Operators of dense racks want twice as many two-processor servers in the same height. They need a half-width compute sled: a complete server without its own fans or power supply, four of which share a 2U enclosure. A technician must be able to change one while its neighbours keep running, and to pull a drive in its holder from the cold aisle.

The enclosure exists and supplies 12 V, air and the network links. Each bay has a 1 mm side wall that ends level with the bay's front. A window in this wall, 12 mm long, starts 7.5 mm behind that edge, has 3 mm free outside it and may be used to seat the sled. Two 5.5 mm guide sockets, 55.7 mm apart, have their mouths level with the faces of the enclosure's connectors. An existing top cover lies 40 mm above the sled's underside, with a stud on each side 237 mm from the rear.

The maker builds servers. It has an assembly hall and regular suppliers for machining, forging, castings, sheet metal, plastics, extrusions, wire goods, composites, finishing and electronics.

| Item | Target or limit |
|---|---|
| Volume | 20,000 a year |
| Bay | 211 wide, 40.8 high, 520 mm deep; plugs may reach 30 mm further |
| In front of the bay, all shut | at most 25 mm |
| Mass without memory | at most 6 kg |
| Processors | two, 125 W, package 76 x 56.5 mm |
| Memory | 16 DDR4 modules, 133.35 x 31.25 mm |
| Drives | two, 2.5 inch, 15 mm thick |
| Supply | 12 V ± 5 %, 400 W |
| Air | 25 l/s, inlet 10 to 35 °C, rise at most 15 K |
| Plug force | 220 N over the last 5 mm, from at most 50 N by hand |
| Guiding | 10 mm before first contact |
| Tools | none for sled, drive holder or expansion card |
| Emission | EN 55032 class A |

## Design

**Forty millimetres of height**

Height decides most of this sled. A memory module is 31.25 mm tall and sits 2.4 mm up in its socket. With the cover at 40 mm, the top of the main board can't be higher than 6.3 mm. I put its underside at 3.4 and make it 2 mm thick, so modules end at 5.4 + 2.4 + 31.25 = 39.05 mm. Ordinary 5 mm standoffs on a 1 mm floor would put them at 41.65, through the cover.

The price is paid under the board. Each processor needs a stiff backplate there, and a 2 mm plate with its 0.25 mm film leaves 0.15 mm to the floor. The insulating film on the floor is cut away at these places.

**Two processors in 208 mm**

Side by side, two sockets 58 mm wide and sixteen memory sockets at 9.3 mm pitch need 116 + 149 = 265 mm. The tray is 208 mm wide inside. So the processors stand one behind the other, each with four modules on either side, and the outermost socket ends 88.5 mm from the middle.

The rear processor then gets air that the front one has warmed. I give the front heat sink fewer fins, at 2.35 mm pitch over 85 mm, and the rear one 1.6 mm pitch over 99 mm. That is about 0.12 and 0.21 m² of fin surface. Both have 4.7 mm copper bases that spread the heat, and 0.3 mm aluminium fins soldered on, as copper fins would weigh over three times as much. Two springs on captive nuts press each sink down with about 900 N, an estimate still to be tested. A 1.2 mm flanged steel bolster above and the backplate below limit the board's bowing. At that load the backplate may still bend by about 0.2 mm and touch the floor, which is to be tested. As that is more than the gap, the bolster must first be made stiffer; by how much has to be worked out. A moulded bridge across the sled narrows the easy way over the memory.

**Drives over the board, cards over the plugs**

Stacked drives take 30 mm. The chipset and its sink reach 14.9 mm, so together they pass the cover. Side by side, two 77 mm bays fit the width. Their cage has its underside at 19 mm, and the board runs on below it to the front ports.

At the rear the signal connector is 25 mm high. The expansion card therefore lies above it, at 31.4 mm, on a moulded support; the network card lies lower, beside the connectors. Screws would hold the expansion card, but the brief wants no tools. A hinged bar closes over it and snaps under the support, and a sprung steel latch takes a tongue on its edge.

**Drawing the sled home**

A straight pull of 220 N is out. A jack screw would do it, but slowly and usually with a driver. I use a lever across half the front, pivoted 11.5 mm inside the bay's wall. A claw on its short arm enters the wall's window and draws the sled in; a pawl pushes on the wall's front edge to move it out.

The catch end is 84 mm from the pivot and the wall's outer face 12.5 mm. The hand's pull also acts on the sled, so it starts there at 220 × 12.5 / (84 + 12.5) = 28 N before friction. Over a 35 degree swing the pawl falls 7.1 mm at the wall, of which 1 mm is free play, so the sled moves out about 6 mm. A torsion spring pops the handle out when the catch is released.

The pivot is a 4 mm shoulder screw held in the floor and in the roof of a steel shield. With 220 N at 4 mm height and supports 14.5 mm apart, it bends with about 580 N mm, or 93 MPa, which is low for class 10.9. Held in the floor alone, it would load a single 1 mm sheet.

Two pointed pins at the rear are 5.5 mm thick. Their tips stand 18.5 mm beyond the first power blade, and they reach full diameter 14.5 mm ahead of it. Power blades lead signal blades by 1 mm.

**Current and air**

At 11.4 V, 400 W is 35 A. Two power connectors rated 40 A share it, 17.5 A each. The air rise at 25 l/s and 35 °C inlet is 400 / (1.15 × 1005 × 0.025) = 14 K.

**What 20,000 a year asks of the shapes**

Tray, brackets, cage, bezel and shield are 1 mm steel from progressive dies, which asks for one thickness, equal bend radii and reliefs at the corners. All but the painted bezel are galvanised. Aluminium of the same thickness would be a third as stiff. Walls that carry the cover get riveted channel brackets.

Shroud, supports, blanks and panels are moulded in flame-retardant PC-ABS, mostly with 1.5 mm walls and 0.7 degree draft. Parts that flex or carry light are PC, and the drive levers are glass-filled nylon. The handle is cast in zinc, since claw, pawl, stop and finger bow come out of one tool; a bent sheet handle would need several pieces. Films are die-cut.

I buy connectors, sockets, springs' wire, screws, clinch inserts, blind rivets, hinge pins and solder-on spacers in stock forms, and clinch posts made to length.

**Putting it together**

Posts are clinched into the tray, the insulator goes in, and brackets and guides are riveted. Shield, lower panel with its button, and handle follow. The populated board, with bolsters, backplates, guide pins and card support already on it, is lowered and slid 5 mm forward, so that its ports enter the shield's windows. Then it is screwed down. Drive cage and bezel come next; they are screwed, not riveted, to the tray, as the board can't come out under them. Processors, sinks, blanks, shroud, cards and drives finish it.

**Check against the brief**

- Volume: every made piece has a process that suits 20,000 a year. Whether the assembly hall keeps up isn't shown; the time per sled has to be worked out.
- Bay: met in width and depth. The tray is 210 mm wide, for 211, and the highest steel, three dimples on the cage lid, is at 40.6. That leaves 0.2 mm under the limit of 40.8 for bends and flatness, so the height stays open until these tolerances are added up. Only the claw stands out, into the wall's window. The pins reach 25 mm behind the tray, of 30 allowed. The cover's studs have their slots 237 mm from the rear.
- Front: met, 18.5 mm of 25 with the handle shut.
- Mass: estimated at about 5 kg, to be weighed.
- Processors, memory, drives: two, sixteen and two are housed. Cooling of the processors at 35 °C inlet is to be tested.
- Supply: the current is within the connectors' rating. Voltage drop and heating are to be tested.
- Air: missed as drawn. The rise is 14 K only if the flow is reached, which is to be tested once the inlets are large enough. This is the weakest point. Under the drives the way to the processors is clear, so a row of 23 holes, 3.8 x 5 mm, runs along the bezel there; with seven square ones in their place, 25 l/s would run at 33 m/s. Even so, the forward-facing holes in bezel, drive levers and lower panel add up to only about 1100 mm², which makes 23 m/s through them alone. Gaps round the drives and the holes in the bezel's top help by an amount I can't yet state. Bezel, lower panel and the shield behind it must be opened much further; the area has to be worked out from the pressure of the enclosure's fans, and it may cost shielding.
- Plug force: the 5 mm is met, with about 6. The 50 N is to be tested at the catch end, which takes 28 N at the start and about 36 N of straight pull when the sled is 5 mm out, before friction. It is missed with the hand in the middle of the bow: 220 × 12.5 / 56.5 = 49 N at the start, but 5 mm out the arms are 14 and 33 mm, which takes 220 × 14 / 47 = 66 N. The handle must grow longer, with its bow nearer the catch; how much has to be worked out with friction, and it will cover vents in the lower panel.
- Guiding: met in length, 14.5 mm at full diameter against 10. But the pins are drawn as thick as the 5.5 mm sockets, so they must become thinner, by a clearance I have yet to work out.
- Tools: met for sled, drive holder and card. A bare drive is screwed into its holder.
- Emission: to be tested. The gasket on the lid is squeezed by only 0.2 mm in a bay of full height, and the drive openings rely on spring fingers below the drives.

The boards remain unfinished: voltage regulators and a limiter for the plug-in current are not in the program, and the memory, PCIe, USB, network and drive data lanes are not yet routed. Until that limiter is designed in, I can't claim that a sled may be changed while its neighbours run, as the inrush could pull down the 12 V they share.

**Too little air, too hard a pull**

The model that follows still has the small inlets and the short handle. Both hold up its release: the processors depend on that air, and the pull passes the brief's limit. So do the thick guide pins, the weak bolsters and the missing limiter for the plug-in current.

design.py (build123d, millimetres) builds the pieces and their assembly, and ends with product, the parts list, where each made piece names the folder of its shop programs. Its other words: bodies: what moves as one, the first standing still; joins: how the copies of a body hold; joints: a tree, each at 0 in the pose drawn; after: joints that move first; holds_by: the pair that keeps a setting, or hand, or load; stops: copies that meet at the end of a range; followers: pushed along until they touch; springs: their two ends; order: each copy with the way it comes from, and how far; show: about six seconds of the product at work; comes_out: pulls right out; pushed: stays until it is moved on; bends: pressed aside as the other moves; part_of: the larger machine; limbs: a latch, tab or flap that bends as part of its piece; yearly: how many are made in a year; spec: the ratings, loads, sizes and flows of such a product; turn: leaves its place by turning; tools: tool points with their payload. Part 1 of 3:

FILE: design.py
"""Half-width two-socket compute sled, cover off. The connectors face -y, the handle +y."""
from build123d import *

# Tray
WIDTH, HEIGHT, FRONT = 210, 40, 520
T, BEND_R, RELIEF = 1, 1, 3.2
SIDE = WIDTH / 2
WALL = SIDE - T  # inside of the side walls
DRAFT, SKIN = 0.7, 1.5  # mouldings
RIVET_HOLE, RIVET_SINK, CLINCH_HOLE, INSERT_HOLE, INSERT_L = 2.5, 0.7, 5.4, 4.2, 4
SCREW_HOLE, WASHER_T, FOOT_T = 3.2, 0.5, 2  # M3 clearance; washer under a rivet's bulb; the moulded foot under that
PIN_HOLE, PRESS = 1.95, 0.1  # moulded seat of a knurled hinge pin; interference of what is pressed in
BRACKET_X, BRACKET_TOP, FOOT_X = 93, 39.5, 99
GUIDE_Y, GUIDE_L = 237, 21
RIGHT_REAR, RIGHT_FRONT, LEFT_REAR, LEFT_FRONT = (96, 226), (386, 248), (165, 226), (319, 248)  # free end, end at the guide
STIFFENER_Y, BEAD_Y, BEAD_Z, BEAD = 138, 66, 32, (52, 4, 0.6)
END_HOLE, END_HOLES = 3.8, [(99.5, 8), (99.5, 33.5)]
HOLDER_AT, HOLDER_TOP, HOLDER_PADS, HOLDER_PAD_TOP = (-97.7, 364), 34, [(-27.5, -8), (8, 26.5)], 38

# System board and what stands on it
BOARD_Z, BOARD_T, BOARD_X, BOARD_END = 3.4, 2, 91.5, 510.2
TOP = BOARD_Z + BOARD_T
CARD_T, FILM_T, FLAP_T, FILM_TOP = 1.6, 0.25, 0.4, 37.4
BOARD_SCREWS = [(87, 7), (58, 14), (85.5, 55), (84, 252), (-22, 238), (22, 238), (-70, 418), (80, 418), (84, 488), (0, 492), (-62, 486)]
CPUS = [(0, 165), (-7.3, 313)]
DIMM_PITCH, DIMM_L, DIMM_SEAT = 9.3, 133.35, 2.4  # DDR4 DIMM
DIMM_NOTCH, DIMM_NOTCH_L = (DIMM_SEAT + 14.6, DIMM_SEAT + 17.6), 2.1  # latch notch of a DDR4 DIMM, JEDEC MO-309
BANKS = [(CPUS[0][0], 56.5, 163), (CPUS[1][0], 50, 324)]  # middle, innermost socket from it, y
DIMMS = [(x + side * (inner + k * DIMM_PITCH), y) for k in range(4) for x, inner, y in BANKS for side in (-1, 1)]
DIMM_KEY, DIMM_SOCKET_L, EJECTOR_Y, EJECTOR_Z, EJECTOR_TURN = 5.6, 147, 70.5, 3, 25
POWER_X, POLES, SIGNAL_X, PIN_X, PLUG_Y = (-20, -0.3), (-2.8, 2.8), 23.2, (-10.2, 45.5), -8.5
PIN_Z, PIN_D, PIN_TIP, PIN_SCREW_Y, PIN_TOP = 7.7, 5.5, -25, 11.5, 17
USB_INSIDE, USB_FRONT, MICRO_USB, USB_Z, PORT_Z = (72, 58), (-66, 513), (-43, 513), 14.7, 12  # mouths; axis of the inside port and of the front ones
USB_SHELL, MICRO_SHELL, USB_LEGS, MICRO_LEGS = (13.2, 5.8), (7.6, 2.8), (4.5, 10.3), (4.5, 8)  # the legs lie so far behind the mouth
RISER_AT, RISER_L, SLOT_H, SLOT_FLOOR = (83.5, 313.5), 62, 10, 2.6
CHIPSET_AT = (20, 450)
BOARD_FEET = [(x + side * (inner + 1.5 * DIMM_PITCH), y) for x, inner, y in BANKS for side in (-1, 1)] + [(0, 53)]  # where modules and card are pushed in

# Processor stacks
BOLSTER, BOLSTER_T, BACKPLATE_T, SOCKET, SOCKET_H = (82, 112), 1.2, 2, (58, 78), 3.4
BOLSTER_SCREWS = [(-33, -48), (33, 48), (33, -48), (-33, 48)]  # the first two hold the blue clips
BOLSTER_Z, BACKPLATE_Z = TOP + FILM_T, BOARD_Z - FILM_T - BACKPLATE_T  # a film lies between each plate and the board
BOLSTER_TOP, BOLSTER_RIM, PACKAGE, PACKAGE_KEY = BOLSTER_Z + BOLSTER_T, 6.5, (56.5, 76), 3  # LGA3647
STUDS, NUT_SPRING, CLIP_FOOT = [(-33.5, 0), (33.5, 0)], 13.6, 1.2
POSTS, POST_D, NUT_D, RING_Z, RING_WIRE = [(20, -46), (-14, 46)], 5, 6, 1.4, 0.8  # the posts take a sink one way round only
SINK_Z, BASE_T, SINK_L, SIDE_L, WINDOW_L = 13.3, 4.7, 108, 83, 18
FIN_Z, FIN_H, FIN_T, REAR_PITCH, FRONT_PITCH = SINK_Z + BASE_T, 19, 0.3, 1.6, 2.35
SHORT_L = (SIDE_L - WINDOW_L) / 2
FINS = {"Rear middle fins": (REAR_PITCH, 32, SINK_L, (-37, -12.5, 12.5, 37)), "Rear short fins": (REAR_PITCH, 9, SHORT_L, (-12.5, 12.5)),
        "Rear outer fins": (REAR_PITCH, 6, SIDE_L, (-37, -12.5, 12.5, 37)), "Front middle fins": (FRONT_PITCH, 22, SINK_L, (-37, -12.5, 12.5, 37)),
        "Front short fins": (FRONT_PITCH, 7, SHORT_L, (-12.5, 12.5))}  # pitch, count, length, seams
REAR_W, FRONT_W = 62 * REAR_PITCH, 36 * FRONT_PITCH
SHROUD_TOP, SHROUD_X, SHROUD_SEAT = 39, 91, 26

# Network card, mezzanine card and their retainers
NET_Z, NET_CHIP, NET_PLUG = 13.4, (-62, 45), (-62, 76)
NET_SCREWS = [(-80, 6), (-85, 78), (-39, 78)]
CHIP_H, CHIP_SINK, CHIP_FIN, ANCHOR_AT, CLIP_D = 2.5, (34, 2.5, 7), (18, 2.35, 0.9), (14.5, -23), 1  # length, base, height; count, pitch, thickness
MEZZ_Z, MEZZ_PLUG, MEZZ_CHIP, MEZZ_CHIP_H = 31.4, (0.5, 53), (-48.5, 40), 2
MEZZ_TOP = MEZZ_Z + CARD_T
MEZZ_SINK, MEZZ_FIN, MEZZ_BASE, MEZZ_SINK_H = ((-71, -25), (16.5, 80)), (23, 2.05, 0.9), 1.3, 3.2
NOTCH_R, MEZZ_NOTCHES = 2.2, [((-74, -66.3), (13, 33)), ((-30.2, -22), (62, 83))]
PUSH_PINS, PUSH_HOLE, PUSH_ROOM, PUSH_SPRING = [(-67, 47.5), (-29.5, 28)], 3, 7.2, 2.4
DECK_Z, DECK_TOP, SUPPORT_SCREWS, BOSS_FLOOR, LOW_BOSS = 25.5, 27, [(45.5, 21), (-27, 29), (32.5, 75), (-4, 74)], 14, 19
BAR_W, BAR_UNDER, BAR_TOP, BAR_HINGE, BAR_HOLES = 9.2, 33.6, 38, (84, 28.7), (10, 28, 44, 59, 75)
LATCH_T, LATCH_X, LATCH_TOP, LATCH_EAR, LATCH_STUD, LATCH_RIVETS = 0.5, -92, 37.8, -98.5, (27, 32), [(-98.7, 13.5), (-98.7, 46)]

# Drive cage, front and handle
BAY_X, BAY_W, BAY_Z, CAGE_Y, LID_Y = 55, 77, 20, 409, (428, 503)
LID_Z = HEIGHT - T
BAY_MID = (BAY_Z + LID_Z) / 2
LID_SCREWS, BRACKET_SCREWS, BRIDGE_RIVETS, FLOOR_SCREW = [(-98.7, 433), (98.7, 433)], [(-8, 417), (8, 417)], [(0, 440), (0, 472)], (-88, 514.8)
DIMPLES, DIMPLE, TAB_Y = [(-84.5, 487), (0, 487), (84.5, 487)], (8, 6, 0.6), (508, 514)
BACKPLANE_Y, BACKPLANE_SCREWS, TONGUE_W = 405, [(-98, 31), (27, 31), (98, 31)], 28
DRIVE, DRIVE_Y, DRIVE_HOLES, DRIVE_HOLE_Z, SAS_AT = (69.85, 100.45, 15), 410, (14, 90.6), 4.5, (-5, -4)  # 2.5 inch drive, SFF-8201
FINGER_T, GASKET_T, LEVER_WINDOWS = 0.15, 1, (-7, -0.5, 6, 12.5)
RAIL_X, RAIL_T, RAIL_TIP, RAIL_Y, RAIL_NOSE = 35, 0.8, 37.95, (414, 522.5), 4.5
STAKE_D, STAKE_Z, STAKE_HEAD, KEY_X, KEY_Z = 2, 5.2, (4, 0.8), 36.8, (2.5, 6.5)
PIPE_X, PIPE_Y, PIPE_H, LAMP_Z = (RAIL_X + RAIL_T, 37.8), 408, 1.8, (-0.6, 2.2)
LEVER_AT, LEVER_H, CLAW, PAWL = (-30.5, 520.5), 11.4, (-40.5, 518.8), (-41.5, 521.3)  # claw and pawl straddle the bezel's sheet
POST_X, HOOK_X, HOOK_LAP, RELEASE_END, RELEASE_DROP = (22.5, 23.7), 21.1, 1, 31, 1.8  # the release
CARRIER_Y, CARRIER_SEAM, LEVER_TURN, LEVER_HEEL, LEVER_SPRING = (511, 524), 514, 36, (2.4, -7.3), (-17.5, 512.5, 521)  # spring: x, from, to
VENT, VENT_PITCH, PANEL_H, PANEL_END, FLOOR_END = 3.8, 5.5, 10.5, -32, 511.5
BEZEL_BUMPS, BUMP, RECESS_VENTS, RECESS_X = [(x - 44.2, 28) for x in (-BAY_X, BAY_X)], (2.4, 2.4, 0.4), (-40, -49, -58, -67), -80
PANEL_RIVETS, TAB_W, LAMP, LAMP_D = [(92, 506), (15, 506), (-27.5, 506)], 8, (39, 5.5), 2.6
BUTTON_X, BUTTON_GAP, SWITCH_Y, SWITCH_Z, SWITCH_CLICK, SWITCH_OVER, PLUNGER_TIP = 61.5, 0.2, (506, 510), 1.9, 1, 0.4, 511.8
BUTTON_TRAVEL, SWITCH_TRAVEL = BUTTON_GAP + SWITCH_CLICK + SWITCH_OVER / 2, SWITCH_CLICK + SWITCH_OVER
PIVOT, PIVOT_D, PIVOT_TOP, SWING, HANDLE_Z, CLAW_TOP = (-94, 513.5), 4, 14.7, 35, 1.05, 7
POCKET_Y, ROOF = 496, BAY_Z - T  # the shield's pocket round claw and tail
COIL_R, COIL_WIRE, COIL_PITCH, COIL_START, COIL_TURN, COIL_LEGS = 5.5, 1.2, 1.3, 96, 1580, (7, 14)  # the handle's spring
TAIL_X = 3.5  # from the pivot to the face that meets the stop screw
STOP_AT = (PIVOT[0] + TAIL_X + PIVOT_D / 2, PIVOT[1] - 13.5)
CATCH_AT, CATCH_Z, CATCH_PIN, CATCH_TURN, KEEPER_T, NOSE_TOP = (-10, 528), (1.8, 5.7), 2.5, 11, 2.2, 9.3
CATCH_SPRING = (-4.5, 521.8, 528.5, sum(CATCH_Z) / 2)  # spring: x, from, to, z

FLOOR_RIVETS = [(side * FOOT_X, y) for side, ends in ((1, RIGHT_REAR), (1, RIGHT_FRONT), (-1, LEFT_REAR), (-1, LEFT_FRONT)) for y in (min(ends) + 12, max(ends) - 12)]
LONG_RIVETS = [(-FOOT_X, GUIDE_Y), (FOOT_X, GUIDE_Y)] + PANEL_RIVETS
STIFFENER_RIVETS, LID_SIDE, BEZEL_SIDE = [(STIFFENER_Y + 7, 10), (STIFFENER_Y + 7, 30)], [(445, 32), (492, 32)], (511, 30)
WALL_SCREWS = [(side, *at) for at in LID_SIDE + [BEZEL_SIDE] for side in (-1, 1)]  # cage and bezel come off for a change of board

CUT, KEEP = Mode.SUBTRACT, Mode.INTERSECT


# ---- Sketches and features. A sketch lies in (y, z), (x, z) or (x, y), and is extruded along x, y or z.
def mid(size, at=0):
    return at - size / 2, at + size / 2


def outline(*points):
    """A polygon; a third number rounds its corner."""
    with BuildSketch() as sketch:
        Polygon(*[p[:2] for p in points], align=None)
        for p in points:
            if p[2:] and p[2]:
                fillet(sketch.vertices().sort_by_distance((p[0], p[1], 0))[0], p[2])
    return sketch.face()


def rect(u, v, r=0):
    return outline((u[0], v[0], r), (u[1], v[0], r), (u[1], v[1], r), (u[0], v[1], r))


def discs(d, *places):
    with BuildSketch() as sketch:
        with Locations(*places):
            Circle(d / 2)
    return sketch.faces()


def strip(*points, t=T, r=BEND_R):
    """The section of a bent sheet, from the corners of its middle line."""
    line = [Vector(p) for p in points]
    ways = [(b - a).normalized() for a, b in zip(line, line[1:])]
    left, right = [], []
    for p, a, b in zip(line, ways[:1] + ways, ways + ways[-1:]):
        out, turn = Vector(-a.Y - b.Y, a.X + b.X) * (t / 2 / (1 + a.dot(b))), a.cross(b).Z
        radii = (0, 0) if abs(turn) < 1e-6 else (r, r + t) if turn > 0 else (r + t, r)
        left.append(((p + out).X, (p + out).Y, radii[0]))
        right.append(((p - out).X, (p - out).Y, radii[1]))
    return outline(*right, *left[::-1])


def prism(axis, faces, span, draft=0, mode=Mode.ADD):
    """Extrudes faces over the span; with draft they narrow toward its end."""
    plane = {"x": Plane.YZ.offset(span[0]), "y": Plane.XZ.offset(-span[0]), "z": Plane.XY.offset(span[0])}[axis]
    way = Vector([axis == a for a in "xyz"]) * (span[1] - span[0])
    solids = [Solid.extrude(plane * face, way) for face in (faces if isinstance(faces, list) else [faces])]
    if draft:
        solids = [s.draft([f for f in s.faces() if abs(f.normal_at().dot(plane.z_dir)) < 0.5], Plane(plane.origin, z_dir=way), draft) for s in solids]
    add(solids, mode=mode)


def both(axis, face, span, draft=DRAFT):
    """A moulded profile, drafted both ways from the middle of the span."""
    for end in span:
        prism(axis, face, (sum(span) / 2, end), draft)


def block(x, y, z, mode=Mode.ADD):
    prism("z", rect(x, y), z, mode=mode)


def rivet_seats(axis, places, outside, inside, hole=RIVET_HOLE):
    """Countersunk holes for flush heads."""
    prism(axis, discs(hole, *places), (outside, inside), mode=CUT)
    prism(axis, discs(hole + 2 * RIVET_SINK, *places), (outside, outside + (inside - outside) / T * RIVET_SINK), 45, CUT)


def emboss(axis, places, size, face, way):
    """Flat-topped bumps that rise from a face of the sheet."""
    l, w, h = size
    feet = [rect(mid(l + 2 * h, u), mid(w + 2 * h, v), 1 + h) for u, v in places]
    prism(axis, feet, (face, face + way * h), 45)
    prism(axis, feet, (face - way * T, face + way * (h - T)), 45, CUT)


# ---- Chassis
def make_tray():
    edge = SIDE - T / 2
    with BuildPart() as tray:
        prism("y", strip((-edge, HEIGHT), (-edge, T / 2), (edge, T / 2), (edge, HEIGHT)), (RELIEF, FRONT - T))
        prism("x", outline((0, 29), (33, 38), (60, HEIGHT), (0, HEIGHT)), mid(WIDTH), mode=CUT)
        for lip in ((-101.5, -27), (53, 101.5)):
            prism("x", strip((RELIEF, T / 2), (T / 2, T / 2), (T / 2, BOARD_Z)), lip)
        for side in (-1, 1):
            prism("z", strip((side * edge, RELIEF), (side * edge, T / 2), (side * 101.8, T / 2)), (3.5, 19))
            rivet_seats("x", LID_SIDE + [BEZEL_SIDE], side * SIDE, side * WALL, SCREW_HOLE)
            emboss("x", [(BEAD_Y, BEAD_Z)], BEAD, side * WALL, -side)
        rivet_seats("x", STIFFENER_RIVETS, -SIDE, -WALL)
        prism("x", rect(mid(13, GUIDE_Y), (32, 45), 2), mid(WIDTH), mode=CUT)  # takes the cover's studs
        block((-82, SIDE), (FLOOR_END, FRONT), (0, PANEL_H + 0.3), CUT)
        block((-SIDE, -102), (POCKET_Y, FRONT), (0, 17.8), CUT)  # the handle's claw comes through here
        rivet_seats("z", FLOOR_RIVETS + LONG_RIVETS + LATCH_RIVETS, 0, T)
        prism("z", discs(CLINCH_HOLE, *BOARD_SCREWS, *NET_SCREWS, HOLDER_AT), (0, T), mode=CUT)
        rivet_seats("z", [PIVOT, STOP_AT], 0, T, PIVOT_D + 0.1)
        prism("x", discs(3 - PRESS, LATCH_STUD), (-SIDE, -WALL), mode=CUT)
    return tray.part


def wall_bracket(side, ends, drop):
    """A channel, open toward the tray's wall, whose top is folded down at the free end."""
    way, web, top = (1 if ends[1] > ends[0] else -1), side * (BRACKET_X + T / 2), BRACKET_TOP - T / 2
    prism("y", strip((side * (WALL - BEND_R), 1.5 * T), (web, 1.5 * T), (web, top), (side * WALL, top)), (ends[0] + way * RELIEF, ends[1]))
    prism("x", strip((ends[0] + way * RELIEF, top), (ends[0] + way * T / 2, top), (ends[0] + way * T / 2, drop)), (side * (BRACKET_X + 2.2), side * WALL))
    block((side * BRACKET_X, side * (BRACKET_X + T)), (ends[0], ends[0] + way * RELIEF), (4, 36.5))
    prism("z", discs(RIVET_HOLE, *[at for at in FLOOR_RIVETS if at[0] * side > 0]), (T, 2 * T), mode=CUT)


def make_right_rear_bracket():
    face = RIGHT_REAR[0]
    with BuildPart() as bracket:
        wall_bracket(1, RIGHT_REAR, 2.5)
        rivet_seats("y", END_HOLES, face, face + T, END_HOLE)
        prism("y", discs(2, (WALL - 0.5, 15.5), (WALL - 0.5, 26.5)), (face, face + T), mode=CUT)
        prism("z", [rect((WALL - 2.5, WALL), mid(1.2, y)) for y in (162, 172)] + [rect((BRACKET_X, BRACKET_X + 2.5), (162, 170))], (37, BRACKET_TOP), mode=CUT)
    return bracket.part


def make_right_front_bracket():
    with BuildPart() as bracket:
        wall_bracket(1, RIGHT_FRONT, 33)
        for y in (301, 332):  # cable hooks
            block((BRACKET_X, 100), mid(11, y), (35, BRACKET_TOP), CUT)
            block((BRACKET_X + 2, 100), mid(6, y), (BRACKET_TOP - T, BRACKET_TOP))
    return bracket.part


def make_left_bracket(ends):
    way, web = (1 if ends[1] > ends[0] else -1), -BRACKET_X - T / 2
    step = ends[0] - way * 13
    with BuildPart() as bracket:
        wall_bracket(-1, ends, 32)
        block(mid(T, web), (step + way * RELIEF, ends[0]), (4, 26.8))
        prism("y", strip((web, 26.8), (web, 29.5), (-WALL + 2.5, 29.5)), (step + way * RELIEF, ends[0] - way * 1.5))
        prism("z", strip((web, step + way * RELIEF), (web, step + way * T / 2), (-WALL + 2.5, step + way * T / 2)), (4, 26.8))
    return bracket.part


def make_stiffener():
    x, y = -WALL + T / 2, STIFFENER_Y
    with BuildPart() as stiffener:
        prism("z", strip((x, y + 12), (x, y), (x + 4.5, y), (x + 4.5, y + 4)), (2.5, 38.5))
        prism("x", discs(RIVET_HOLE, *STIFFENER_RIVETS), mid(T, x), mode=CUT)
    return stiffener.part


def make_cover_guide():
    web, top = BRACKET_X + 0.2, 38.5
    with BuildPart() as guide:
        block((web, web + SKIN), mid(GUIDE_L), (T, top))
        prism("x", rect(mid(GUIDE_L), (top - SKIN, top)), (web + SKIN, WALL - 0.2), DRAFT)
        prism("x", rect(mid(GUIDE_L), (T - 0.03, T + FOOT_T + 0.03)), (web + SKIN, WALL - BEND_R), 0.55)
        prism("z", outline((WALL, -6), (99, -3.5, 2), (97.5, 0, 2), (99, 3.5, 2), (WALL, 6)), (top - SKIN, top), mode=CUT)
        block((web, web + SKIN), mid(2), (SHROUD_SEAT, top), CUT)
        prism("z", discs(RIVET_HOLE, (FOOT_X, 0)), (0, 4 * T), mode=CUT)
    return guide.part


def make_battery_holder():
    x, y = mid(10.4), (-29, 28)
    with BuildPart() as holder:
        prism("z", rect(x, y), (T, HOLDER_TOP), DRAFT)
        prism("z", [rect(mid(8.6), pad) for pad in HOLDER_PADS], (HOLDER_TOP, HOLDER_PAD_TOP), DRAFT)
        prism("z", rect(mid(7.4), (y[0] + SKIN, y[1] - SKIN)), (T, HOLDER_TOP - SKIN), DRAFT, CUT)
        prism("z", [rect(mid(5.6), (a + SKIN, b - SKIN)) for a, b in HOLDER_PADS], (HOLDER_TOP - SKIN, HOLDER_PAD_TOP - SKIN), DRAFT, CUT)
        prism("z", discs(CLINCH_HOLE + 0.2, (0, 0)), (HOLDER_TOP - SKIN, HOLDER_TOP), mode=CUT)
    return holder.part


def make_insulator():
    with BuildPart() as film:
        prism("z", rect(mid(184), (RELIEF, 495), 2), (T, T + FILM_T))
        prism("z", [rect(mid(12, x), (0, y + 5)) if y < 10 else rect(mid(8, x), (y - 4, FRONT)) if y > 490 else discs(6, (x, y))[0] for x, y in BOARD_SCREWS + NET_SCREWS], (T, T + FILM_T), mode=CUT)
        prism("z", [rect(mid(BOLSTER[0] + 3, x), mid(BOLSTER[1] + 8, y - 2.5), 3) for x, y in CPUS], (T, T + FILM_T), mode=CUT)  # the backplates slide in here
    return film.part


# ---- Boards: outlines and holes
BOARD_EDGE = [(-BOARD_X, 1.2, 2), (-35, 1.2, 1), (-35, 7.5, 1), (74, 7.5, 1), (74, 1.2, 1), (BOARD_X, 1.2, 2), (BOARD_X, 501, 2), (70, 501, 1), (70, BOARD_END, 1),
              (33, BOARD_END, 1), (33, 501, 1), (-34, 501, 1), (-34, BOARD_END, 1), (-76, BOARD_END, 1), (-76, 494, 1), (-BOARD_X, 494, 2)]
BOARD_EDGE += [(x, y + way, 1) for y in (62.5, 12) for x, way in ((-BOARD_X, 2.5), (-87, 2.5), (-87, -2.5), (-BOARD_X, -2.5))]  # clear the card latch's ears
EARTHED = BOARD_SCREWS + NET_SCREWS + [(x, PIN_SCREW_Y) for x in PIN_X]
BOARD_HOLES = [(3.2, at) for at in EARTHED + SUPPORT_SCREWS] + [(4.5, (x + u, y + v)) for x, y in CPUS for u, v in BOLSTER_SCREWS + STUDS]
NET_EDGE = [(-90.5, 0, 1), (-67.5, 0, 1), (-67.5, 6, 1), (-33.5, 6, 1), (-33.5, 84, 1), (-90.5, 84, 1)]
NET_HOLES = [(3.2, at) for at in NET_SCREWS]

MEZZ_EDGE = [(LATCH_X, 7, 3), (-68.5, 7, 1), (-68.5, 16.5, 1), (-55.5, 16.5, 1), (-55.5, 7, 1), (29.5, 7, 1.5), (29.5, 95, 1.5), (5.2, 95, 1), (5.2, 78, 1), (-5.2, 78, 1),
             (-5.2, 95, 1), (-25, 95, 1), (-25, 78, 1), (-70, 78, 1), (-70, 67, 1), (-87, 67, 1), (-87, 55, 1), (LATCH_X, 55, 1),
             (LATCH_X, 37.5, 0.5), (LATCH_X - 1.05, 37.5, 0.5), (LATCH_X - 1.05, 26.5, 0.5), (LATCH_X, 26.5, 0.5)]
MEZZ_HOLES = [(3.2, at) for at in [(24.5, 12.5), (24.5, 89.5), (-84.5, 13)]] + [(PUSH_HOLE, at) for at in PUSH_PINS]

BACKPLANE_EDGE = [(-103, 20, 1), (-TONGUE_W / 2, 20, 1), (-TONGUE_W / 2, TOP + SLOT_FLOOR), (TONGUE_W / 2, TOP + SLOT_FLOOR), (TONGUE_W / 2, 20, 1), (103, 20, 1),
                  (103, 37.5, 1), (15, 37.5, 1), (15, 27, 1), (-15, 27, 1), (-15, 37.5, 1), (-103, 37.5, 1)]
BACKPLANE_HOLES = [(3.2, at) for at in BACKPLANE_SCREWS]


def make_board(edge, holes, thickness=CARD_T):
    with BuildPart() as board:
        prism("z", outline(*edge), (0, thickness))
        prism("z", [discs(d, at)[0] for d, at in holes], (0, thickness), mode=CUT)
    return board.part


# ---- Processor stacks
def make_socket_plate(thickness, window, screw_hole, stud_hole):
    with BuildPart() as plate:
        prism("z", rect(mid(BOLSTER[0]), mid(BOLSTER[1]), 3), (0, thickness))
        prism("z", window, (0, thickness), mode=CUT)
        prism("z", discs(screw_hole, *BOLSTER_SCREWS) + discs(stud_hole, *STUDS), (0, thickness), mode=CUT)
    return plate.part


SOCKET_WINDOW = mid(SOCKET[0] + 1), mid(SOCKET[1] + 1)


def make_bolster():
    edge, r = (BOLSTER[0] - BOLSTER_T) / 2, 1.5 * BOLSTER_T
    with BuildPart() as plate:
        prism("y", strip((-edge, BOLSTER_RIM), (-edge, BOLSTER_T / 2), (edge, BOLSTER_T / 2), (edge, BOLSTER_RIM), t=BOLSTER_T, r=r), mid(BOLSTER[1]))
        prism("z", [rect(*SOCKET_WINDOW, 1)] + discs(3.4, *BOLSTER_SCREWS) + discs(4.3, *STUDS) + discs(POST_D, *POSTS), (0, BOLSTER_T), mode=CUT)
    return plate.part


def make_bolster_film():
    return make_socket_plate(FILM_T, rect(*SOCKET_WINDOW, 1), 3.4, 4.3)


def make_backplate_film():
    return make_socket_plate(FILM_T, rect(mid(22), mid(34), 2), 4.5, 4.5)


def make_backplate():
    return make_socket_plate(BACKPLATE_T, rect(mid(24), mid(36), 3), INSERT_HOLE, 4)


def make_sink_base(width):
    with BuildPart() as base:
        prism("z", rect(mid(width), mid(SINK_L), 3), (0, BASE_T))
        prism("z", discs(NUT_D + 0.2, *STUDS) + discs(POST_D + 0.2, *POSTS), (0, BASE_T), mode=CUT)
    return base.part


def fin_flanges(length, seams):
    """The spans of a fin's top flange, between the seams where it locks to the next fin."""
    cuts = [-length / 2] + [s + gap for s in seams for gap in mid(0.8)] + [length / 2]
    return list(zip(cuts[::2], cuts[1::2]))


def make_fins(pitch, count, length, seams):
    with BuildPart() as fin:
        block(mid(length), (0, FIN_H), (0, FIN_T))
        prism("z", [rect(mid(length), (0, FIN_T))] + [rect(span, (FIN_H - FIN_T, FIN_H)) for span in fin_flanges(length, seams)], (FIN_T, pitch))
    with BuildPart() as stack:
        with Locations(*[(0, 0, k * pitch) for k in range(count)]):
            add(fin.part)
    return stack.part


def make_sink_clip():
    foot, back, w = BOLSTER_TOP, SINK_L / 2, 7.6
    with BuildPart() as clip:
        both("x", outline((back, foot), (back + 1.3, foot), (back + 1.3, 31), (back, 31), (back, FIN_Z + 4), (back - 0.8, FIN_Z + 1.1), (back - 0.8, FIN_Z + 0.5), (back, FIN_Z + 0.5),
                          (back, foot + CLIP_FOOT), (44, foot + CLIP_FOOT), (44, foot)), mid(w))
        prism("y", outline((-w / 2, 0), (w / 2, 0), (w / 2, 31, 3), (-w / 2, 31, 3)), (0, 60), mode=KEEP)
        prism("z", discs(4.2, (0, BOLSTER_SCREWS[1][1])), (foot, foot + CLIP_FOOT), mode=CUT)
    return clip.part


def make_spring(outer, wire, length):
    with BuildPart() as spring:
        prism("z", discs(outer, (0, 0)), (0, length))
        prism("z", discs(outer - 2 * wire, (0, 0)), (0, length), mode=CUT)
    return spring.part


SPRINGS = {"Sink spring": (12.5, 2.5, NUT_SPRING), "Push pin spring": (4.6, 0.35, PUSH_SPRING),
           "Catch spring": (3.2, 0.4, CATCH_SPRING[2] - CATCH_SPRING[1]), "Lever spring": (4.8, 0.4, LEVER_SPRING[2] - LEVER_SPRING[1])}


def make_shroud():
    under, end = SHROUD_TOP - SKIN, SHROUD_X
    with BuildPart() as shroud:
        prism("z", outline((-end, 236), (-51, 236), (-51, 224), (51, 224), (51, 236), (end, 236), (end, 244), (75, 244), (72, 250), (42, 250), (41, 246),
                           (-41, 246), (-42, 250), (-end, 250)), (SHROUD_TOP, under))
        prism("z", rect(mid(100), (224, 225.5)), (under, 34.5), DRAFT)
        for side in (-1, 1):
            prism("z", rect((side * (end - 1.9), side * end), (236, 244)), (under, TOP), DRAFT)
            prism("z", rect((side * (end - 1), side * (BRACKET_X + 1.5)), mid(1.7, GUIDE_Y)), (under, SHROUD_SEAT), DRAFT)
            prism("z", rect((side * 49.5, side * 51), (224, 244)), (under, 25), DRAFT)
            for k in range(4):  # a tooth in front of each rear memory socket
                x = side * (BANKS[0][1] + k * DIMM_PITCH)
                prism("z", outline((x - 3.3, 243.5), (x - 3.3, 242), (x - 0.7, 242), (x - 0.7, 237), (x + 0.7, 237), (x + 0.7, 242), (x + 3.3, 242), (x + 3.3, 243.5)), (under, 25), DRAFT)
            block((side * (end - 1), side * (BRACKET_X + 1.5)), mid(1.7, GUIDE_Y), (under, SHROUD_TOP))
    return shroud.part


def make_memory_blank():  # DDR4 DIMM outline, 133.35 x 31.25
    half, top = DIMM_L / 2, 33.6
    with BuildPart() as blank:
        prism("x", rect(mid(DIMM_L), (DIMM_SEAT, top - 1)), mid(1.5))
        both("x", rect((-half + 2, half), (top - SKIN, top)), mid(7.4))
        plan = [(3.7, -half), (3.7, -12), (2.8, -11), (2.8, 12), (3.7, 13), (3.7, half - 4), (1, half)]
        prism("z", outline(*plan, *[(-x, y) for x, y in plan[::-1]]), (0, top), mode=KEEP)
        prism("x", [rect(mid(2.4, DIMM_KEY), (0, 6)), rect((-half, DIMM_NOTCH_L - half), DIMM_NOTCH), rect((half - DIMM_NOTCH_L, half), DIMM_NOTCH)], mid(2), mode=CUT)
    return blank.part


def make_riser_cover():
    y, top = (-57.5, 84), 38 - TOP
    with BuildPart() as cover:
        prism("x", [rect((y[0] + 1, y[1]), (SLOT_H, top - 1)), rect(mid(RISER_L), (SLOT_FLOOR, SLOT_H))], mid(CARD_T))
        both("x", outline((y[0], top - 6), (y[0] + SKIN, top - 6), (y[0] + SKIN, top - SKIN), (y[1], top - SKIN), (y[1], top), (y[0], top, 1)), mid(10))
        prism("z", discs(9, (-7.5, -7.5), (7.5, -7.5)) + [rect((2.5, 6), (y[0], y[0] + 11))], (0, top), mode=CUT)
    return cover.part


# ---- Rear connectors, cards and their retainers
def make_guide_pin():
    with BuildPart() as pin:
        both("x", outline((-2.5, 3, 0.8), (7.5, 3, 0.8), (7.5, TOP), (15.5, TOP, 0.8), (15.5, PIN_TOP, 0.8), (-2.5, PIN_TOP, 0.8)), mid(6.4), 2)
        with BuildSketch(Plane.XY.offset(PIN_Z)):
            Polygon((0, PIN_TIP), (0.6, PIN_TIP), (PIN_D / 2, PIN_TIP + 4), (PIN_D / 2, 0), (0, 0), align=None)
        revolve(axis=Axis((0, 0, PIN_Z), (0, 1, 0)))
        prism("z", discs(3, (0, PIN_SCREW_Y)), (TOP, PIN_TOP), mode=CUT)
    return pin.part


def make_card_support():
    y, z = BAR_HINGE
    with BuildPart() as support:
        prism("z", outline((-9.5, -5.5), (42.5, -5.5), (42.5, 32), (36.5, 32), (36.5, y + 5), (-8, y + 5), (-8, 70), (28.5, 70), (28.5, 34), (-31, 34), (-31, 23.5), (-9.5, 23.5)), (DECK_Z, DECK_TOP))
        prism("z", discs(28, (22, 13)), (DECK_TOP - 0.3, DECK_TOP), mode=CUT)
        prism("z", discs(25.6, (22, 13)), (DECK_TOP - 0.3, DECK_TOP))
        prism("z", [rect(mid(BAR_W + 0.8), (-2.5, 3.5)), rect(mid(BAR_W + 0.4), (y - 3.5, y + 3))], (DECK_Z, DECK_TOP), mode=CUT)
        prism("x", outline((-5.5, DECK_TOP), (-2.5, DECK_TOP), (-3, 28.3), (-5.5, 28.3)), (-9.5, 7.5))  # the bar's hook catches under this bridge
        prism("z", rect((19.8, 25.2), (0.8, 6.1), 0.5), (DECK_TOP - 0.3, DECK_TOP), mode=CUT)
        prism("z", [rect((-25, 27), mid(1.2, 30)), rect((-6, 27), mid(1.2, 77))], (DECK_TOP, MEZZ_Z), DRAFT)
        for x in (-7.5, 38.5):
            prism("z", rect(mid(1.8, x), (-3.5, 6)), (DECK_TOP, 39), DRAFT)
            prism("x", outline((-1, 39), (6, 39), (6, 29)), mid(2, x), mode=CUT)
        prism("z", discs(4.4, (33.3, y)), (DECK_TOP, 38), 3)
        prism("z", [rect((side * (BAR_W / 2 + 0.2), side * 7.5), mid(6, y)) for side in (-1, 1)], (DECK_TOP, z + 2.5), DRAFT)
        prism("z", [rect((40.9, 42.5), (16, 32)), rect((-22, -8), (24, 25.6))], (DECK_Z, TOP), DRAFT)
        prism("z", discs(6.6, *SUPPORT_SCREWS[1:]), (DECK_Z, TOP), DRAFT)
        prism("z", rect((41.5, 48.8), mid(6.4, SUPPORT_SCREWS[0][1])), (LOW_BOSS, TOP), DRAFT)
        prism("z", rect((42.2, 50), mid(7, SUPPORT_SCREWS[0][1])), (LOW_BOSS, DECK_TOP), -DRAFT, CUT)
        prism("z", discs(2.45, *SUPPORT_SCREWS), (TOP, BOSS_FLOOR), 0.55, CUT)
        prism("z", discs(3.4, *SUPPORT_SCREWS), (DECK_TOP, BOSS_FLOOR), DRAFT, CUT)
        prism("x", discs(PIN_HOLE, BAR_HINGE), mid(16), mode=CUT)
    return support.part


def make_card_bar():
    (y, z), top = BAR_HINGE, BAR_TOP - 0.8
    with BuildPart() as bar:
        with BuildSketch(mode=Mode.PRIVATE) as profile:
            add(strip((y, z), (y, top), (4.5, top), (4.5, 32.4), (-1.5, 32.4), (-1.5, 24), t=1.6, r=1.2))
            add(discs(5, BAR_HINGE) + [rect(mid(1.4, at), (MEZZ_TOP + 0.3, top)) for at in (19, 67)])
            add([rect((4.5, 78), (BAR_UNDER, BAR_UNDER + 1.2)), rect(mid(1.4, 77.3), (BAR_UNDER, top))])
            add(outline((-0.7, 18.8), (-0.7, DECK_Z - 0.3), (-3.4, DECK_Z - 0.3), (-3.4, 24.4), (-1.9, 18.8)))  # a ramp of 15 degrees
        both("x", profile.face(), mid(BAR_W))
        block(mid(1.2), (4.5, 78), (BAR_UNDER + 0.6, top))  # the web keeps a lifted bar from rolling its hook out
        prism("x", discs(2.2, BAR_HINGE), mid(BAR_W), mode=CUT)
        prism("z", discs(3.6, *[(0, at) for at in BAR_HOLES]), (BAR_UNDER, BAR_TOP), mode=CUT)
    return bar.part


def make_card_latch():
    t, r = LATCH_T, 4 * LATCH_T
    x, ear, top, foot = LATCH_X - t / 2, LATCH_EAR - t / 2, LATCH_TOP - t / 2, T + t / 2
    with BuildPart() as latch:
        block((-WALL + BEND_R, x - 3), (8, 54), (T, T + t))
        prism("y", strip((x - 3, foot), (x, foot), (x, 29), t=t, r=r), (28, 46))
        prism("z", strip((x + 4.5, 6.1), (x, 6.1), (x, 58), (x + 4.5, 58), t=t, r=1.5 * r), (29, 34.7))
        prism("y", strip((x, 34.7), (x, top), (ear, top), (ear, 28), t=t, r=r), (20, 44))
        prism("x", [outline((20, 28), (44, 28), (44, 34.5), (34, 34.5), (32, 28.5), (22, 28.5), (20, 31)), rect(mid(3.4, LATCH_STUD[0]), (27, LATCH_STUD[1] + 1.9), 1.5)], mid(t, ear), mode=CUT)
        block(mid(t, x), (25.7, 38.3), (MEZZ_Z - 0.5, MEZZ_TOP + 0.4), CUT)  # takes the card's tongue
        prism("z", discs(RIVET_HOLE, *LATCH_RIVETS), (T, T + t), mode=CUT)
    return latch.part


def make_touch_pad():
    with BuildPart() as pad:
        prism("z", outline((-98.5, 20.5), (-92.5, 20.5), (-92.5, 25.5), (-95.4, 25.5), (-95.4, 38.5), (-92.5, 38.5), (-92.5, 43.5), (-98.5, 43.5)), (LATCH_TOP, LATCH_TOP + FILM_T))
    return pad.part


def make_push_pad():
    with BuildPart() as pad:
        prism("z", rect(mid(47, MEZZ_PLUG[0]), mid(22, MEZZ_PLUG[1]), 0.5), (MEZZ_TOP, MEZZ_TOP + FILM_T))
    return pad.part


def make_pull_film():  # marks the corner by which a finger lifts the card
    low, high = MEZZ_TOP + FLAP_T / 2, FILM_TOP - FLAP_T / 2
    with BuildPart() as film:
        prism("x", strip((6.3, MEZZ_Z - 0.4), (6.3, low), (10, low), (21, high), (52, high), (62, low), (66, low), t=FLAP_T, r=0.8), (-87, -71.8))
        prism("z", rect((-92, -80), (0, 24), 2.5), (30, 40), mode=CUT)
        prism("z", [rect(mid(3, x), (28, 38), 1) for x in (-82.4, -76.4)], (30, 40), mode=CUT)
    return film.part


def make_slot_cover():
    """Closes the end of the flash slot; it stands round a spacer, between board and network card."""
    with BuildPart() as cover:
        prism("z", rect(mid(12.6), (-7, 4.5), 1), (TOP, NET_Z), DRAFT)
        block(mid(11), (-6.8, -5.2), (BOARD_Z, TOP))
        prism("z", rect(mid(9.4), (-5.2, 3.2)), (TOP, NET_Z - SKIN), DRAFT, CUT)
        prism("z", discs(6.2, (0, 0)), (TOP, NET_Z), mode=CUT)
    return cover.part


def comb(fins, base, height):
    """The section of an extruded heat sink."""
    count, pitch, t = fins
    half = ((count - 1) * pitch + t) / 2
    teeth = [(half - k * pitch - u, v) for k in range(count) for u, v in ((0, base), (0, height), (t, height), (t, base))]
    return [(-half, 0), (half, 0)] + teeth[1:-1]


def make_chip_sink():
    with BuildPart() as sink:
        prism("y", outline(*comb(CHIP_FIN, *CHIP_SINK[1:])), mid(CHIP_SINK[0]))
    return sink.part


def make_mezzanine_sink():
    with BuildPart() as sink:
        prism("y", outline(*[(x + sum(MEZZ_SINK[0]) / 2, z) for x, z in comb(MEZZ_FIN, MEZZ_BASE, MEZZ_SINK_H)]), MEZZ_SINK[1])
        prism("z", [rect(*notch, NOTCH_R) for notch in MEZZ_NOTCHES] + discs(PUSH_HOLE, *PUSH_PINS), (0, MEZZ_SINK_H), mode=CUT)
        prism("z", discs(PUSH_ROOM, *PUSH_PINS), (MEZZ_BASE, MEZZ_SINK_H), mode=CUT)
    return sink.part


CLIP_Z, CLIP_R = CHIP_H + CHIP_SINK[1] + CLIP_D / 2, 1.5
CLIP_HALF = [(ANCHOR_AT[0], ANCHOR_AT[1] - 2.5, CLIP_Z), (ANCHOR_AT[0], -19.5, CLIP_Z), (ANCHOR_AT[0] - 3.5, -19.5, CLIP_Z + 3.5), (0, -19.5, CLIP_Z + 1)]
CLIP_PATH = CLIP_HALF + [(0, 0, CLIP_Z)] + [(-x, -y, z) for x, y, z in CLIP_HALF[::-1]]


def make_wire_clip():
    with BuildPart() as clip:
        with BuildLine() as path:
            FilletPolyline(*CLIP_PATH, radius=CLIP_R)
        with BuildSketch(Plane(CLIP_PATH[0], z_dir=(0, 1, 0))):
            Circle(CLIP_D / 2)
        sweep(path=path.wire())
    return clip.part


# ---- Drive cage and front
def make_cage():
    inner, outer, floor, top = BAY_X - BAY_W / 2 - T / 2, BAY_X + BAY_W / 2 + T / 2, BAY_Z - T / 2, LID_Z - T / 2
    half = [(inner, top), (inner, floor), (outer, floor), (outer, top), (WALL - T - BEND_R, top)]
    with BuildPart() as cage:
        prism("y", strip(*[(-x, z) for x, z in half[::-1]], *half), (CAGE_Y, FRONT - T - 0.2))
        block(mid(WIDTH), (LID_Y[1], FRONT), (36, HEIGHT), CUT)
        prism("z", [rect(mid(T, x), TAB_Y) for x in (-outer, -inner, inner, outer)], (36, HEIGHT))
        prism("z", [rect(mid(T, x), (509.5, FRONT)) for x in (-outer, inner)], mid(5, BAY_MID), mode=CUT)  # the carriers' claws swing through here
        prism("z", discs(RIVET_HOLE, *BRIDGE_RIVETS), (LID_Z - T, LID_Z), mode=CUT)
        prism("z", [rect(mid(6.2, x + x / abs(x) * 1.7), mid(9, y)) for x, y in LID_SCREWS], (LID_Z - T, LID_Z))
        prism("z", discs(INSERT_HOLE, *LID_SCREWS, *BRACKET_SCREWS), (LID_Z - T, LID_Z), mode=CUT)
        prism("z", [rect(mid(11, x), (492, 502), 1) for x in (-40.6, 40.6)], (BAY_Z - T, BAY_Z), mode=CUT)
        rivet_seats("z", [FLOOR_SCREW], BAY_Z, BAY_Z - T, SCREW_HOLE)
    return cage.part


def make_lid():
    edge, top = WALL - T / 2, LID_Z + T / 2
    with BuildPart() as lid:
        prism("y", strip((-edge, 27), (-edge, top), (edge, top), (edge, 27)), (LID_Y[0] + 12, LID_Y[1]))
        prism("z", [rect(mid(2 * WALL - 0.4), (LID_Y[0], LID_Y[0] + 10)), rect(mid(2 * (WALL - T - BEND_R)), LID_Y)], (LID_Z, HEIGHT))
        prism("x", discs(INSERT_HOLE, *LID_SIDE), mid(WIDTH), mode=CUT)
        rivet_seats("z", BRIDGE_RIVETS, HEIGHT, LID_Z)
        rivet_seats("z", LID_SCREWS, HEIGHT, LID_Z, SCREW_HOLE)
        emboss("z", DIMPLES, DIMPLE, HEIGHT, 1)
    return lid.part


def make_gasket():
    with BuildPart() as gasket:
        prism("z", rect(mid(180), (494, 501), 0.5), (HEIGHT, HEIGHT + GASKET_T))
    return gasket.part


def make_backplane_bracket():
    top, y, nose = LID_Z + T / 2, BACKPLANE_Y - T / 2, 385.5
    with BuildPart() as bracket:
        prism("z", outline((-103, y + 2.7), (-38, y + 2.7), (-38, nose + 2.7), (20, nose + 2.7), (20, y + 2.7), (103, y + 2.7), (103, LID_Y[0] - 0.5), (-103, LID_Y[0] - 0.5)), (LID_Z, HEIGHT))
        folds = [(span, y, 36) for span in ((-82, -43), (34, 77))] + [(span, nose, 36) for span in ((-38, -28), (10, 20))] + [(mid(10, x), y, z - 5) for x, z in BACKPLANE_SCREWS]
        for span, at, drop in folds:
            prism("x", strip((at + 2.7, top), (at, top), (at, drop)), span)
        block((-28, 10), (nose - 0.5, nose + 2.7), (LID_Z, HEIGHT), CUT)
        prism("y", discs(INSERT_HOLE, *BACKPLANE_SCREWS), mid(T, y), mode=CUT)
        rivet_seats("z", BRACKET_SCREWS, HEIGHT, LID_Z, SCREW_HOLE)
    return bracket.part

def make_bezel():
    face, edge, top = FRONT - T / 2, WALL - T / 2, LID_Z + T / 2
    square = lambda u, v: rect(mid(VENT, u), mid(VENT, v), 0.6)
    with BuildPart() as bezel:
        prism("x", strip((LID_Y[1] + 0.3, top), (face, top), (face, PANEL_H + 0.3)), mid(2 * WALL - 6))
        prism("z", strip((-edge, 505), (-edge, face), (edge, face), (edge, 505)), (17.8, 36.8))
        block((101, WALL - 2), mid(T, face), (PANEL_H + 0.3, 17.8))
        block((-WALL, PANEL_END), mid(T, face), (0, 17.8), CUT)
        prism("y", [rect(mid(BAY_W, x), (BAY_Z, HEIGHT)) for x in (-BAY_X, BAY_X)], (FRONT - 2.5, FRONT), mode=CUT)
        prism("y", [rect((x - BAY_W / 2, x - KEY_X), [BAY_MID + z for z in KEY_Z]) for x in (-BAY_X, BAY_X)], mid(T, face))  # stop a carrier that is upside down
        emboss("y", BEZEL_BUMPS, BUMP, FRONT, 1)
        rows = ((34, range(-1, 2)), (28.3, range(-1, 2)), (22.5, range(-2, 3)))
        low_row = [rect(mid(VENT, k * VENT_PITCH - 1.7), (13, 18), 0.6) for k in range(-4, 19)]  # between the shield's ledge and the drives
        prism("y", [square(k * VENT_PITCH - 1.7, z) for z, row in rows for k in row] + low_row, mid(T, face), mode=CUT)
        columns = [side * (first + k * VENT_PITCH) for side in (-1, 1) for first, count in ((VENT_PITCH / 2, 2), (24, 12)) for k in range(count)]
        slots = [rect(mid(T + 0.3, side * (BAY_X + way * (BAY_W + T) / 2)), (TAB_Y[0] - 0.2, TAB_Y[1] + 0.2)) for side in (-1, 1) for way in (-1, 1)]
        prism("z", [square(x, y) for x in columns for y in (508, 513.5)] + slots, (LID_Z, HEIGHT), mode=CUT)
        prism("x", discs(INSERT_HOLE, BEZEL_SIDE), mid(WIDTH), mode=CUT)
    return bezel.part

def make_front_shield():  # closes the metal behind the lower panel and round the handle's pocket
    wall, side, foot, ledge, end = FLOOR_END - T / 2, RECESS_X - T / 2, T + SKIN + T / 2, PANEL_H + 1.4, WALL - BEND_R
    sheet = mid(T, wall)
    with BuildPart() as shield:
        prism("z", strip((-end, POCKET_Y - T / 2), (side, POCKET_Y - T / 2), (side, wall), (end, wall)), (T, ROOF))
        block(mid(T, side), (POCKET_Y + 1, wall - 1.5), (ROOF - 2.5, ROOF), CUT)
        prism("y", strip((side, ROOF - 2.5), (side, ROOF - T / 2), (1 - end, ROOF - T / 2)), (POCKET_Y + 2, wall - 2.5))
        prism("z", rect((1 - end, side - 2.8), (POCKET_Y + 0.3, FRONT - 1.3), 0.5), (ROOF - T, ROOF))
        prism("z", discs(INSERT_HOLE, PIVOT, STOP_AT, FLOOR_SCREW), (ROOF - T, ROOF), mode=CUT)
        block((PANEL_END + 1, end), sheet, (ledge - 2, ROOF), CUT)
        prism("x", strip((wall, ledge - 2), (wall, ledge), (FRONT - T, ledge)), (PANEL_END + 2, end - 1))  # bears on the bezel
        for x, y in PANEL_RIVETS:
            block(mid(TAB_W, x), sheet, (T, foot + 2), CUT)
            prism("x", strip((wall, foot + 2), (wall, foot), (y - 3.7, foot)), mid(TAB_W - 2, x))
        prism("z", discs(RIVET_HOLE, *PANEL_RIVETS), mid(T, foot), mode=CUT)
        vents = [rect(mid(VENT, 100 - k * VENT_PITCH), (3, 7.5), 0.6) for k in (0, 3, 4, 5, 9, 10, 12.3, 13.3, 14.3, 17, 18, 19, 20, 21)]
        ports = [rect(mid(w + 0.1, x), mid(h + 0.1, PORT_Z), 0.8) for (w, h), (x, y) in ((USB_SHELL, USB_FRONT), (MICRO_SHELL, MICRO_USB))]
        slots = [rect(mid(4.6, x), (3.5, 7), 0.6) for x in RECESS_VENTS] + [rect(mid(4, BUTTON_X), mid(3.4, TOP + SWITCH_Z), 0.6)]
        prism("y", vents + ports + slots + discs(LAMP_D + 0.4, LAMP), sheet, mode=CUT)
    return shield.part


def make_finger_strip():
    t, count, pitch = FINGER_T, 20, 3.1
    with BuildPart() as fingers:
        prism("x", strip((518.5, BAY_Z + t / 2), (513, BAY_Z + t / 2), (503, BAY_Z + 2.05), (500, BAY_Z + 1.2), t=t, r=2), mid(count * pitch - 0.5))
        prism("z", [rect(mid(0.5, (k - count / 2) * pitch), (495, 514)) for k in range(1, count)], (BAY_Z, BAY_Z + 3), mode=CUT)
    return fingers.part


STAKES = [(CARRIER_SEAM, way * STAKE_Z) for way in (-1, 1)]


def make_carrier_rail():  # M3 side holes of a 2.5 inch drive
    web, z, (nose, end) = RAIL_X + RAIL_T / 2, (LID_Z - BAY_Z - RAIL_T) / 2 - 0.15, RAIL_Y
    bend, sheet = (web + 1.5 * RAIL_T, z - 1.5 * RAIL_T), mid(RAIL_T, z)
    with BuildPart() as rail:
        prism("y", strip((web, 0), (web, z), (RAIL_TIP, z), t=RAIL_T, r=RAIL_T), RAIL_Y)
        prism("z", rect((RAIL_TIP, RAIL_TIP + 2), (FRONT, end)), sheet)  # this ear meets the bezel before the drive bottoms
        corner = Plane.XZ.offset(-nose) * rect((bend[0] - 2, bend[0]), (bend[1], bend[1] + 2))
        add(Solid.extrude_linear_with_rotation(corner, (bend[0], nose, bend[1]), (0, RAIL_NOSE, 0), 90), mode=CUT)  # the nose tapers round the bend
        prism("z", outline((bend[0], nose), (bend[0], nose + RAIL_NOSE), (RAIL_TIP, nose + RAIL_NOSE + 3), (RAIL_TIP, nose)), sheet, mode=CUT)
        mirror(about=Plane.XY)
        prism("x", discs(SCREW_HOLE, *[(DRIVE_Y + y, way * DRIVE_HOLE_Z) for y in DRIVE_HOLES for way in (-1, 1)]) + [rect((510, end), mid(5))], mid(RAIL_T, web), mode=CUT)
        prism("x", discs(STAKE_D + 0.1, *STAKES), mid(RAIL_T, web), mode=CUT)
    return rail.part


def make_light_pipe():
    """Brings the light of the backplane's two lamps to the front. Its rear bar meets the bezel's key if the carrier is upside down."""
    holes = [(DRIVE_Y + y, DRIVE_HOLE_Z) for y in DRIVE_HOLES]
    with BuildPart() as pipe:
        prism("x", [rect((PIPE_Y, CARRIER_Y[1]), mid(PIPE_H, z)) for z in LAMP_Z] + [rect(mid(2.5, RAIL_Y[0] + 4), (-KEY_Z[1], LAMP_Z[1]))], PIPE_X)
        prism("x", [rect(mid(4, y), (LAMP_Z[0], z + 2.5)) for y, z in holes], (PIPE_X[0], PIPE_X[0] + 1.2))
        prism("x", discs(SCREW_HOLE - 0.6, holes[0]) + discs(SCREW_HOLE - 0.1, holes[1]), (RAIL_X + 0.1, PIPE_X[0]))  # the front peg locates it
    return pipe.part


def make_carrier_front(staked=True):
    (back, face), half, h, (near, far), d = CARRIER_Y, RAIL_X, DRIVE[2], POST_X, STAKE_HEAD[0] if staked else STAKE_D
    with BuildPart() as front:
        prism("y", rect(mid(2 * half), mid(h)), (CARRIER_SEAM, back))
        prism("y", rect(mid(2 * half), mid(h)), (CARRIER_SEAM, face), DRAFT)
        for side in (-1, 1):  # studs, staked over the rails
            prism("x", discs(STAKE_D, *STAKES), (side * (half - 0.1), side * (half + RAIL_T)))
            prism("x", discs(d, *STAKES), (side * (half + RAIL_T), side * (half + RAIL_T + STAKE_HEAD[1] * (STAKE_HEAD[0] / d) ** 2)))
        prism("y", [rect(mid(2 * half - 2.4), mid(h - 2.8)), rect((-half - 1, -33), mid(5.2))], (face, back + SKIN), DRAFT, CUT)
        window_end = RELEASE_END + 0.5
        windows = [rect(mid(6, x), mid(8)) for x in (-10, -2, 6, 13.5)] + [rect((near - 4, near), mid(10.4)), rect((far, window_end), mid(10.4)), rect((-half, LEVER_AT[0]), mid(4.9))]
        prism("y", windows, (back, back + SKIN), mode=CUT)
        stop = LEVER_AT[0] + Vector(LEVER_HEEL).rotate(Axis.Z, LEVER_TURN).X
        prism("y", rect((stop, stop + 2.6), mid(h - 2)), (back + SKIN, 517), DRAFT)  # meets the open lever's heel
        prism("y", discs(3.6, (LEVER_SPRING[0], 0)), (back + SKIN, back + SKIN + 3), 3)
        prism("y", rect(POST_X, mid(8)), (back + SKIN, face - SKIN), DRAFT)
        prism("z", outline((HOOK_X, face - SKIN), (RELEASE_END, face - SKIN), (RELEASE_END, face), (HOOK_X + 0.6, face), (HOOK_X, face - 1.3)), mid(7.6))  # the button lies flush
        rest = face - SKIN - RELEASE_DROP  # the pressed button lands on two ribs
        prism("x", [outline((back, z - 0.6), (rest, z - 0.5), (rest, z + 0.5), (back, z + 0.6)) for z in mid(5)], (window_end, half - 0.5))
        prism("y", discs(4.6, (26.5, 0)), (face - 0.4, face), mode=CUT)
        prism("z", discs(PIN_HOLE, LEVER_AT), mid(h), mode=CUT)
    return front.part


def make_carrier_lever():
    (x, y), face, heel, tip = LEVER_AT, CARRIER_Y[1], LEVER_AT[1] + LEVER_HEEL[1], HOOK_X + HOOK_LAP
    tongue = [(HOOK_X - 1.4, face - 3), (HOOK_X - 1.4, face - 3.4), (HOOK_X - 0.1, face - 3.4), (tip, face - 1.9), (tip, face - 1.6), (HOOK_X - 1.4, face - 1.6), (HOOK_X - 2.6, face)]
    fork = [(x, face), (PAWL[0], PAWL[1] + 2, 0.6), (*PAWL, 0.5), (-36.5, PAWL[1] - 0.4, 0.6), (-36.5, CLAW[1], 0.6), (*CLAW, 0.4), (CLAW[0] + 0.6, CLAW[1] - 2.4, 0.6), (-34, CLAW[1] - 3), (x + 1, y - 3)]
    with BuildPart() as lever:
        both("z", outline((x - 2.4, face, 2.3), (x - 2.4, y - 2.4, 1), (x - 0.6, y - 2.4), (x - 0.6, heel), (x + LEVER_HEEL[0], heel), (x + LEVER_HEEL[0], face - 3), *tongue), mid(LEVER_H))
        prism("y", discs(3.6, (LEVER_SPRING[0], 0)), (face - 2.5, face - 5.5), 3)
        prism("z", outline(*fork), mid(4))  # the claw draws the drive home, the pawl levers it out
        prism("y", [rect(mid(4.2, at), mid(7)) for at in LEVER_WINDOWS], (face, face - 3), mode=CUT)
        prism("z", discs(2.2, LEVER_AT), mid(LEVER_H), mode=CUT)
    return lever.part
